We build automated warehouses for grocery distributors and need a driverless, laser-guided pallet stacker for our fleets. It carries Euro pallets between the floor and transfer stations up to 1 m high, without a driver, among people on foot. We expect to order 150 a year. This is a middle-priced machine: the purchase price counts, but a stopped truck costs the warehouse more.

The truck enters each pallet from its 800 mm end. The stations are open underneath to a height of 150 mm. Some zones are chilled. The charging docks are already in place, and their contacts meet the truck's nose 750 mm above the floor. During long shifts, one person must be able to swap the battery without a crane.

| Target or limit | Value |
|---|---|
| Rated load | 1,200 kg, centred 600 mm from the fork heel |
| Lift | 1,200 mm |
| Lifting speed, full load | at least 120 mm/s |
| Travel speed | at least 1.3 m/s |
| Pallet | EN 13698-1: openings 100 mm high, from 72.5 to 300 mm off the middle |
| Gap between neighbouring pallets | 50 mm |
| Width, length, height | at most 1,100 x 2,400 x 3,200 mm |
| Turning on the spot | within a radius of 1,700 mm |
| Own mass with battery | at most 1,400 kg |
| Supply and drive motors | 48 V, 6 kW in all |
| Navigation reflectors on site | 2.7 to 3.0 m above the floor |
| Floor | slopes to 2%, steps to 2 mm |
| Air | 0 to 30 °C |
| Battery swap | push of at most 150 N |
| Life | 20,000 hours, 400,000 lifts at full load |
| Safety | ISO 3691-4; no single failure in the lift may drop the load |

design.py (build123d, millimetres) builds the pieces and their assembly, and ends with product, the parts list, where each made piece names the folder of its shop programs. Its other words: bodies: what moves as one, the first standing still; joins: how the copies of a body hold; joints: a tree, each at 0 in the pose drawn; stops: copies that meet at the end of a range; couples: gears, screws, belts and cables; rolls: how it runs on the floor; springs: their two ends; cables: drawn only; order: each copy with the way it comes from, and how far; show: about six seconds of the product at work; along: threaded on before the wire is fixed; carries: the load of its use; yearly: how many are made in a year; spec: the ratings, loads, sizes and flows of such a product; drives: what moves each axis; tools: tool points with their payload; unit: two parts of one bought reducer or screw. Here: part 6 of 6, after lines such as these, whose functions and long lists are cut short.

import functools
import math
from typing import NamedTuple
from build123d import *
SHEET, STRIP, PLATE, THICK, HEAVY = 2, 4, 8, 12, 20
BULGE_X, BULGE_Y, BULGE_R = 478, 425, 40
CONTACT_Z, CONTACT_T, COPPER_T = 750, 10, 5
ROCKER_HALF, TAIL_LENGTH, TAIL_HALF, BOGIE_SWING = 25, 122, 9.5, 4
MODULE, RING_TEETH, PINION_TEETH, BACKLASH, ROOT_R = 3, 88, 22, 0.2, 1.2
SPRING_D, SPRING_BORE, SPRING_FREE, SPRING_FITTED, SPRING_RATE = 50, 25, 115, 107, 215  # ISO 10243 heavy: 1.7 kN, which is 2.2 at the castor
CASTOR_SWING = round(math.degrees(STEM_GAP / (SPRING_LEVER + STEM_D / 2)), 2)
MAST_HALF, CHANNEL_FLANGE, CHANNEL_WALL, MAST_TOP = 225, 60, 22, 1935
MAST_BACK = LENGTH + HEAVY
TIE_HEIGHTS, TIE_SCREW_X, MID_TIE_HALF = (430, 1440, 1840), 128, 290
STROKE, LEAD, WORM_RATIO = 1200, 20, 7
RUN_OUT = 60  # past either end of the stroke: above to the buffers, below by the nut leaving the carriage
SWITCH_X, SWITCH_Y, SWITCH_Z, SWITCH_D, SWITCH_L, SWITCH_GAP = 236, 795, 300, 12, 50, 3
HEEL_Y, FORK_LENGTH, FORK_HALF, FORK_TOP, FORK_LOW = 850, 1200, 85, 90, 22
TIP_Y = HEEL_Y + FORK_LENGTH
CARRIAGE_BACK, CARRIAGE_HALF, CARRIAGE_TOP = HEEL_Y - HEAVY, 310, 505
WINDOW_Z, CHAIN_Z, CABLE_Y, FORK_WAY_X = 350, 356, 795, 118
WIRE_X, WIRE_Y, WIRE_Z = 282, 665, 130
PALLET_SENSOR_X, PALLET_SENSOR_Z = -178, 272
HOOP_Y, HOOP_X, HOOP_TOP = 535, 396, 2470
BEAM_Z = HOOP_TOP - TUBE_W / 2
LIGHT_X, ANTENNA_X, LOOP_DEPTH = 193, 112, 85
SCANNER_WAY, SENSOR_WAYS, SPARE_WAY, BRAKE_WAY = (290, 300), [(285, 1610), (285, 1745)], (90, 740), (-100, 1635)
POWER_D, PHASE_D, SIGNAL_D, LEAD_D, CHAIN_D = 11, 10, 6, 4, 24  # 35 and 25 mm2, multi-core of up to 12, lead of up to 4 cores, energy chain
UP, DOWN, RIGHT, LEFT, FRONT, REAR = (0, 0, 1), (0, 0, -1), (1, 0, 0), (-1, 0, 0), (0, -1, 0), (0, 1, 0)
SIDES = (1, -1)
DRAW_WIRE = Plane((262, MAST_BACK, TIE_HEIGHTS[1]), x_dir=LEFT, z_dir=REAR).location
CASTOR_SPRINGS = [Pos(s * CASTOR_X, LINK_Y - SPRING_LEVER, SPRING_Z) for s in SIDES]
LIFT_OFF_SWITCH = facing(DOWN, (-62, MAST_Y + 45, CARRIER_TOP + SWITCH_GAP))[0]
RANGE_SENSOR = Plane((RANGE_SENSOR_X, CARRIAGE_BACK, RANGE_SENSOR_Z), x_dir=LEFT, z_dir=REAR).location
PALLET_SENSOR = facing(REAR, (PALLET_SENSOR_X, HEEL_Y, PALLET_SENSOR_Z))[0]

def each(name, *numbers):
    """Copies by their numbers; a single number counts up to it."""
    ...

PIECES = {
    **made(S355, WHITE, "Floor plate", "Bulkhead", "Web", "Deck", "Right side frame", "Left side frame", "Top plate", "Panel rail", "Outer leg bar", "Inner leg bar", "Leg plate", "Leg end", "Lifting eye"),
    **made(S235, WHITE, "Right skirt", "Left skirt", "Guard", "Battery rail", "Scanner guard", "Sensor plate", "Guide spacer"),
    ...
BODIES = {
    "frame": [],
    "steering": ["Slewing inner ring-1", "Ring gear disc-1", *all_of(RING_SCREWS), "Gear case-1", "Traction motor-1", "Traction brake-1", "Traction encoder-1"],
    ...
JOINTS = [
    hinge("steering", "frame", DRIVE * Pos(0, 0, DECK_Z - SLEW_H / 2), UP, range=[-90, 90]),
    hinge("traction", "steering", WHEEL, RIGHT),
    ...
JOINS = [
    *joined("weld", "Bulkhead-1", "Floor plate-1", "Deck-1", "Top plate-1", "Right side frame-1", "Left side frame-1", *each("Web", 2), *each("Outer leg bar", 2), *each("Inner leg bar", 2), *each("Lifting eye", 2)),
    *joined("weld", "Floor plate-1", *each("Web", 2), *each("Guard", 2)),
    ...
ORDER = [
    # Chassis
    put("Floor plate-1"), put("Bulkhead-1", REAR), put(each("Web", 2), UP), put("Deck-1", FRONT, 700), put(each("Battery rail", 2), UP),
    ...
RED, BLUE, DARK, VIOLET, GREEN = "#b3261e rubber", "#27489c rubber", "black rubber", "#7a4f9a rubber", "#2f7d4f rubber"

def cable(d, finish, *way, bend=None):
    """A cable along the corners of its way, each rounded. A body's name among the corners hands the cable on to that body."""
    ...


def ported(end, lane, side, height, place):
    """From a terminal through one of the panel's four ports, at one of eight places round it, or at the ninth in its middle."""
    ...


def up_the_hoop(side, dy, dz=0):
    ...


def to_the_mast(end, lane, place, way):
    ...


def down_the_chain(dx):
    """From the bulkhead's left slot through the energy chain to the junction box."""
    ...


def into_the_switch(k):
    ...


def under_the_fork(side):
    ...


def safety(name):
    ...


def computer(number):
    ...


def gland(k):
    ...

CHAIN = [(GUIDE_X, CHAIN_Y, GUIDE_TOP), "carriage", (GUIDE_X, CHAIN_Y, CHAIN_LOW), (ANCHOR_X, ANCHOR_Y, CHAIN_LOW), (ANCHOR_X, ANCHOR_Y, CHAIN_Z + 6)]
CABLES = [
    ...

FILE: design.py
    cable(LEAD_D, DARK, *to_the_mast(safety("lower limit"), 226, 5, 0), (MAST_HALF + 18, 712, 1560), (MAST_HALF + 4, 719, 1400), (MAST_HALF + 4, 719, 400), *into_the_switch(0)),
    cable(LEAD_D, DARK, *to_the_mast(safety("upper limit"), 220, 6, 1), (SENSOR_WAYS[1][0], MAST_BACK + 35, 1660), (SWITCH_X, 719, 1590), *into_the_switch(1)),
    cable(SIGNAL_D, VIOLET, *ported(safety("height"), 206, 1, 1, 0), *up_the_hoop(1, 20), *[(LIGHT_X, HOOP_Y + 12, z) for z in (BEAM_Z, BEAM_Z - 60)], (270, 600, 2310), (252, MAST_BACK + 35, 2000), DRAW_WIRE * Pos(0, 75, 35), DRAW_WIRE * Pos(0, 34, 35)),
    cable(1, "steel", (WIRE_X, WIRE_Y, TIE_HEIGHTS[1] - 34), "carriage", (WIRE_X, WIRE_Y, WIRE_Z)),
    cable(CHAIN_D, "black plastic", *CHAIN),
    cable(SIGNAL_D, DARK, *ported(computer(13), 180, -1, 1, 0), *down_the_chain(3.5), bend=80),
    cable(SIGNAL_D, DARK, *ported(safety("lift-off"), 200, -1, 0, 2), *down_the_chain(-3.5), bend=80),
    cable(LEAD_D, DARK, "carriage", gland(1), gland(1) * Pos(0, 0, 30), (-110, CABLE_Y + 2.5, WINDOW_Z - 4), (PALLET_SENSOR_X - 6, CABLE_Y + 2.5, WINDOW_Z - 4), PALLET_SENSOR * Pos(0, 0, -57), PALLET_SENSOR * Pos(0, 0, -40)),

    cable(LEAD_D, DARK, "carriage", gland(1), gland(1) * Pos(0, 0, 30), *[(x, CABLE_Y - 2.5, WINDOW_Z - 4) for x in (-110, -200)], (-280, CARRIAGE_BACK - 12, 290), RANGE_SENSOR * Pos(0, 75, -12), RANGE_SENSOR * Pos(0, 50, 9), RANGE_SENSOR * Pos(0, 22, 9)),
    cable(LEAD_D, DARK, "carriage", gland(-1), gland(-1) * Pos(0, 0, 25), *[LIFT_OFF_SWITCH * Pos(0, 0, -SWITCH_L - rise) for rise in (23, 0)]),
    cable(LEAD_D, DARK, "carriage", (FORK_WAY_X - 3, CABLE_Y, WINDOW_Z - 41), *under_the_fork(1)),
    cable(LEAD_D, DARK, "carriage", gland(-1), gland(-1) * Pos(0, 0, 30), (-FORK_WAY_X, CABLE_Y, WINDOW_Z - 24), *under_the_fork(-1)),
]

product = {
    "name": "Laser-guided pallet stacker",
    "yearly": 150,
    "pieces": PIECES,
    "bodies": BODIES,
    "joins": JOINS,
    "joints": JOINTS,
    "stops": [
        {"joint": "lift", "at": 0, "between": ["Carriage arm-1", "Buffer-1"]},
        {"joint": "lift", "at": STROKE + RUN_OUT, "between": ["Carriage arm-1", "Buffer-3"]},
        {"joint": "lift-off", "at": 0, "between": ["Seat outer ring-1", "Seat inner ring-1"]},
        {"joint": "lift-off", "at": RUN_OUT, "between": ["Nut bridge-1", "Guide pin-1"]},
        {"joint": "castor link", "at": CASTOR_SWING, "between": ["Castor arm-1", "Spring post-1"]},
        {"joint": "castor link", "at": -CASTOR_SWING, "between": ["Castor arm-1", "Droop stop-1"]},
        *[{"joint": f"bogie {k}", "at": s * BOGIE_SWING, "between": [f"Rocker-{2 * k}", f"Leg plate-{k + 1 + s}"]} for k in (1, 2) for s in SIDES],
    ],
    "couples": [
        {"follows": "pinion", "drive": "steering", "ratio": -RING_TEETH / PINION_TEETH, "between": ["Steering pinion-1", "Ring gear disc-1"]},
        {"follows": "encoder", "drive": "steering", "ratio": -RING_TEETH / PINION_TEETH, "between": ["Encoder gear-1", "Ring gear disc-1"]},
        {"follows": "lift screw", "drive": "lift", "ratio": -360 / LEAD, "between": ["Ball screw-1", "Ball nut-1"], "unit": True},
        {"follows": "lift rotor", "drive": "lift screw", "ratio": WORM_RATIO, "between": ["Worm-1", "Worm wheel-1"], "unit": True},
    ],
    "springs": [{"copy": f"Castor spring-{k}", "from": ["frame", list((seat * Pos(0, 0, SPRING_FITTED)).position)], "to": ["castor link", list(seat.position)]} for k, seat in enumerate(CASTOR_SPRINGS, 1)],
    "drives": [
        # 8 N m x 26 x 0.92; 3000 rpm / 26 is 1.5 m/s
        {"joint": "traction", "by": ["Traction motor-1", "Wheel hub-1"], "rated": 190, "peak": 420, "speed": 690, "brake": True},
        # 1.27 N m x 50 x 4 x 0.9
        {"joint": "steering", "by": ["Steering motor-1", "Steering shaft-1"], "rated": 228, "peak": 500, "speed": 90, "brake": False},
        # 9.1 N m x 7 x 0.88 on a lead of 20 at 0.9; 3150 rpm / 7 x 20
        {"joint": "lift", "by": ["Lift motor-1", "Lift rotor-1"], "rated": 15800, "peak": 26000, "speed": 150, "brake": True},
    ],
    "tools": [{"on": "Fork deck-1", "at": [0, HEEL_Y + 600, FORK_TOP], "payload_kg": 1200}],
    "rolls": {
        "along": list(REAR),
        "wheels": [["traction", "Tyre-1"], *[[f"load roller {k}", f"Load roller-{k}"] for k in range(1, 5)], *[[f"castor wheel {k}", f"Castor wheel-{k}"] for k in (1, 2)]],
    },
    "carries": [{"on": each("Fork deck", 2), "newtons": 11800}],
    "cables": CABLES,
    "order": ORDER,
    "show": [
        {"move": {"roll": 700}, "seconds": 1.5},
        {"move": {"lift": STROKE}, "seconds": 2},
        {"move": {"roll": 0}, "seconds": 1.2},
        {"move": {"steering": 80, "lift": 250}, "seconds": 1.3},
        {"move": {"steering": 0, "lift": 0}, "seconds": 1},
    ],
    "spec": {"grams": 1230000, "size": [2 * BULGE_X, TIP_Y + CONTACT_T + COPPER_T - STRIP, 2860], "volts": 48, "watts": 6000},
}
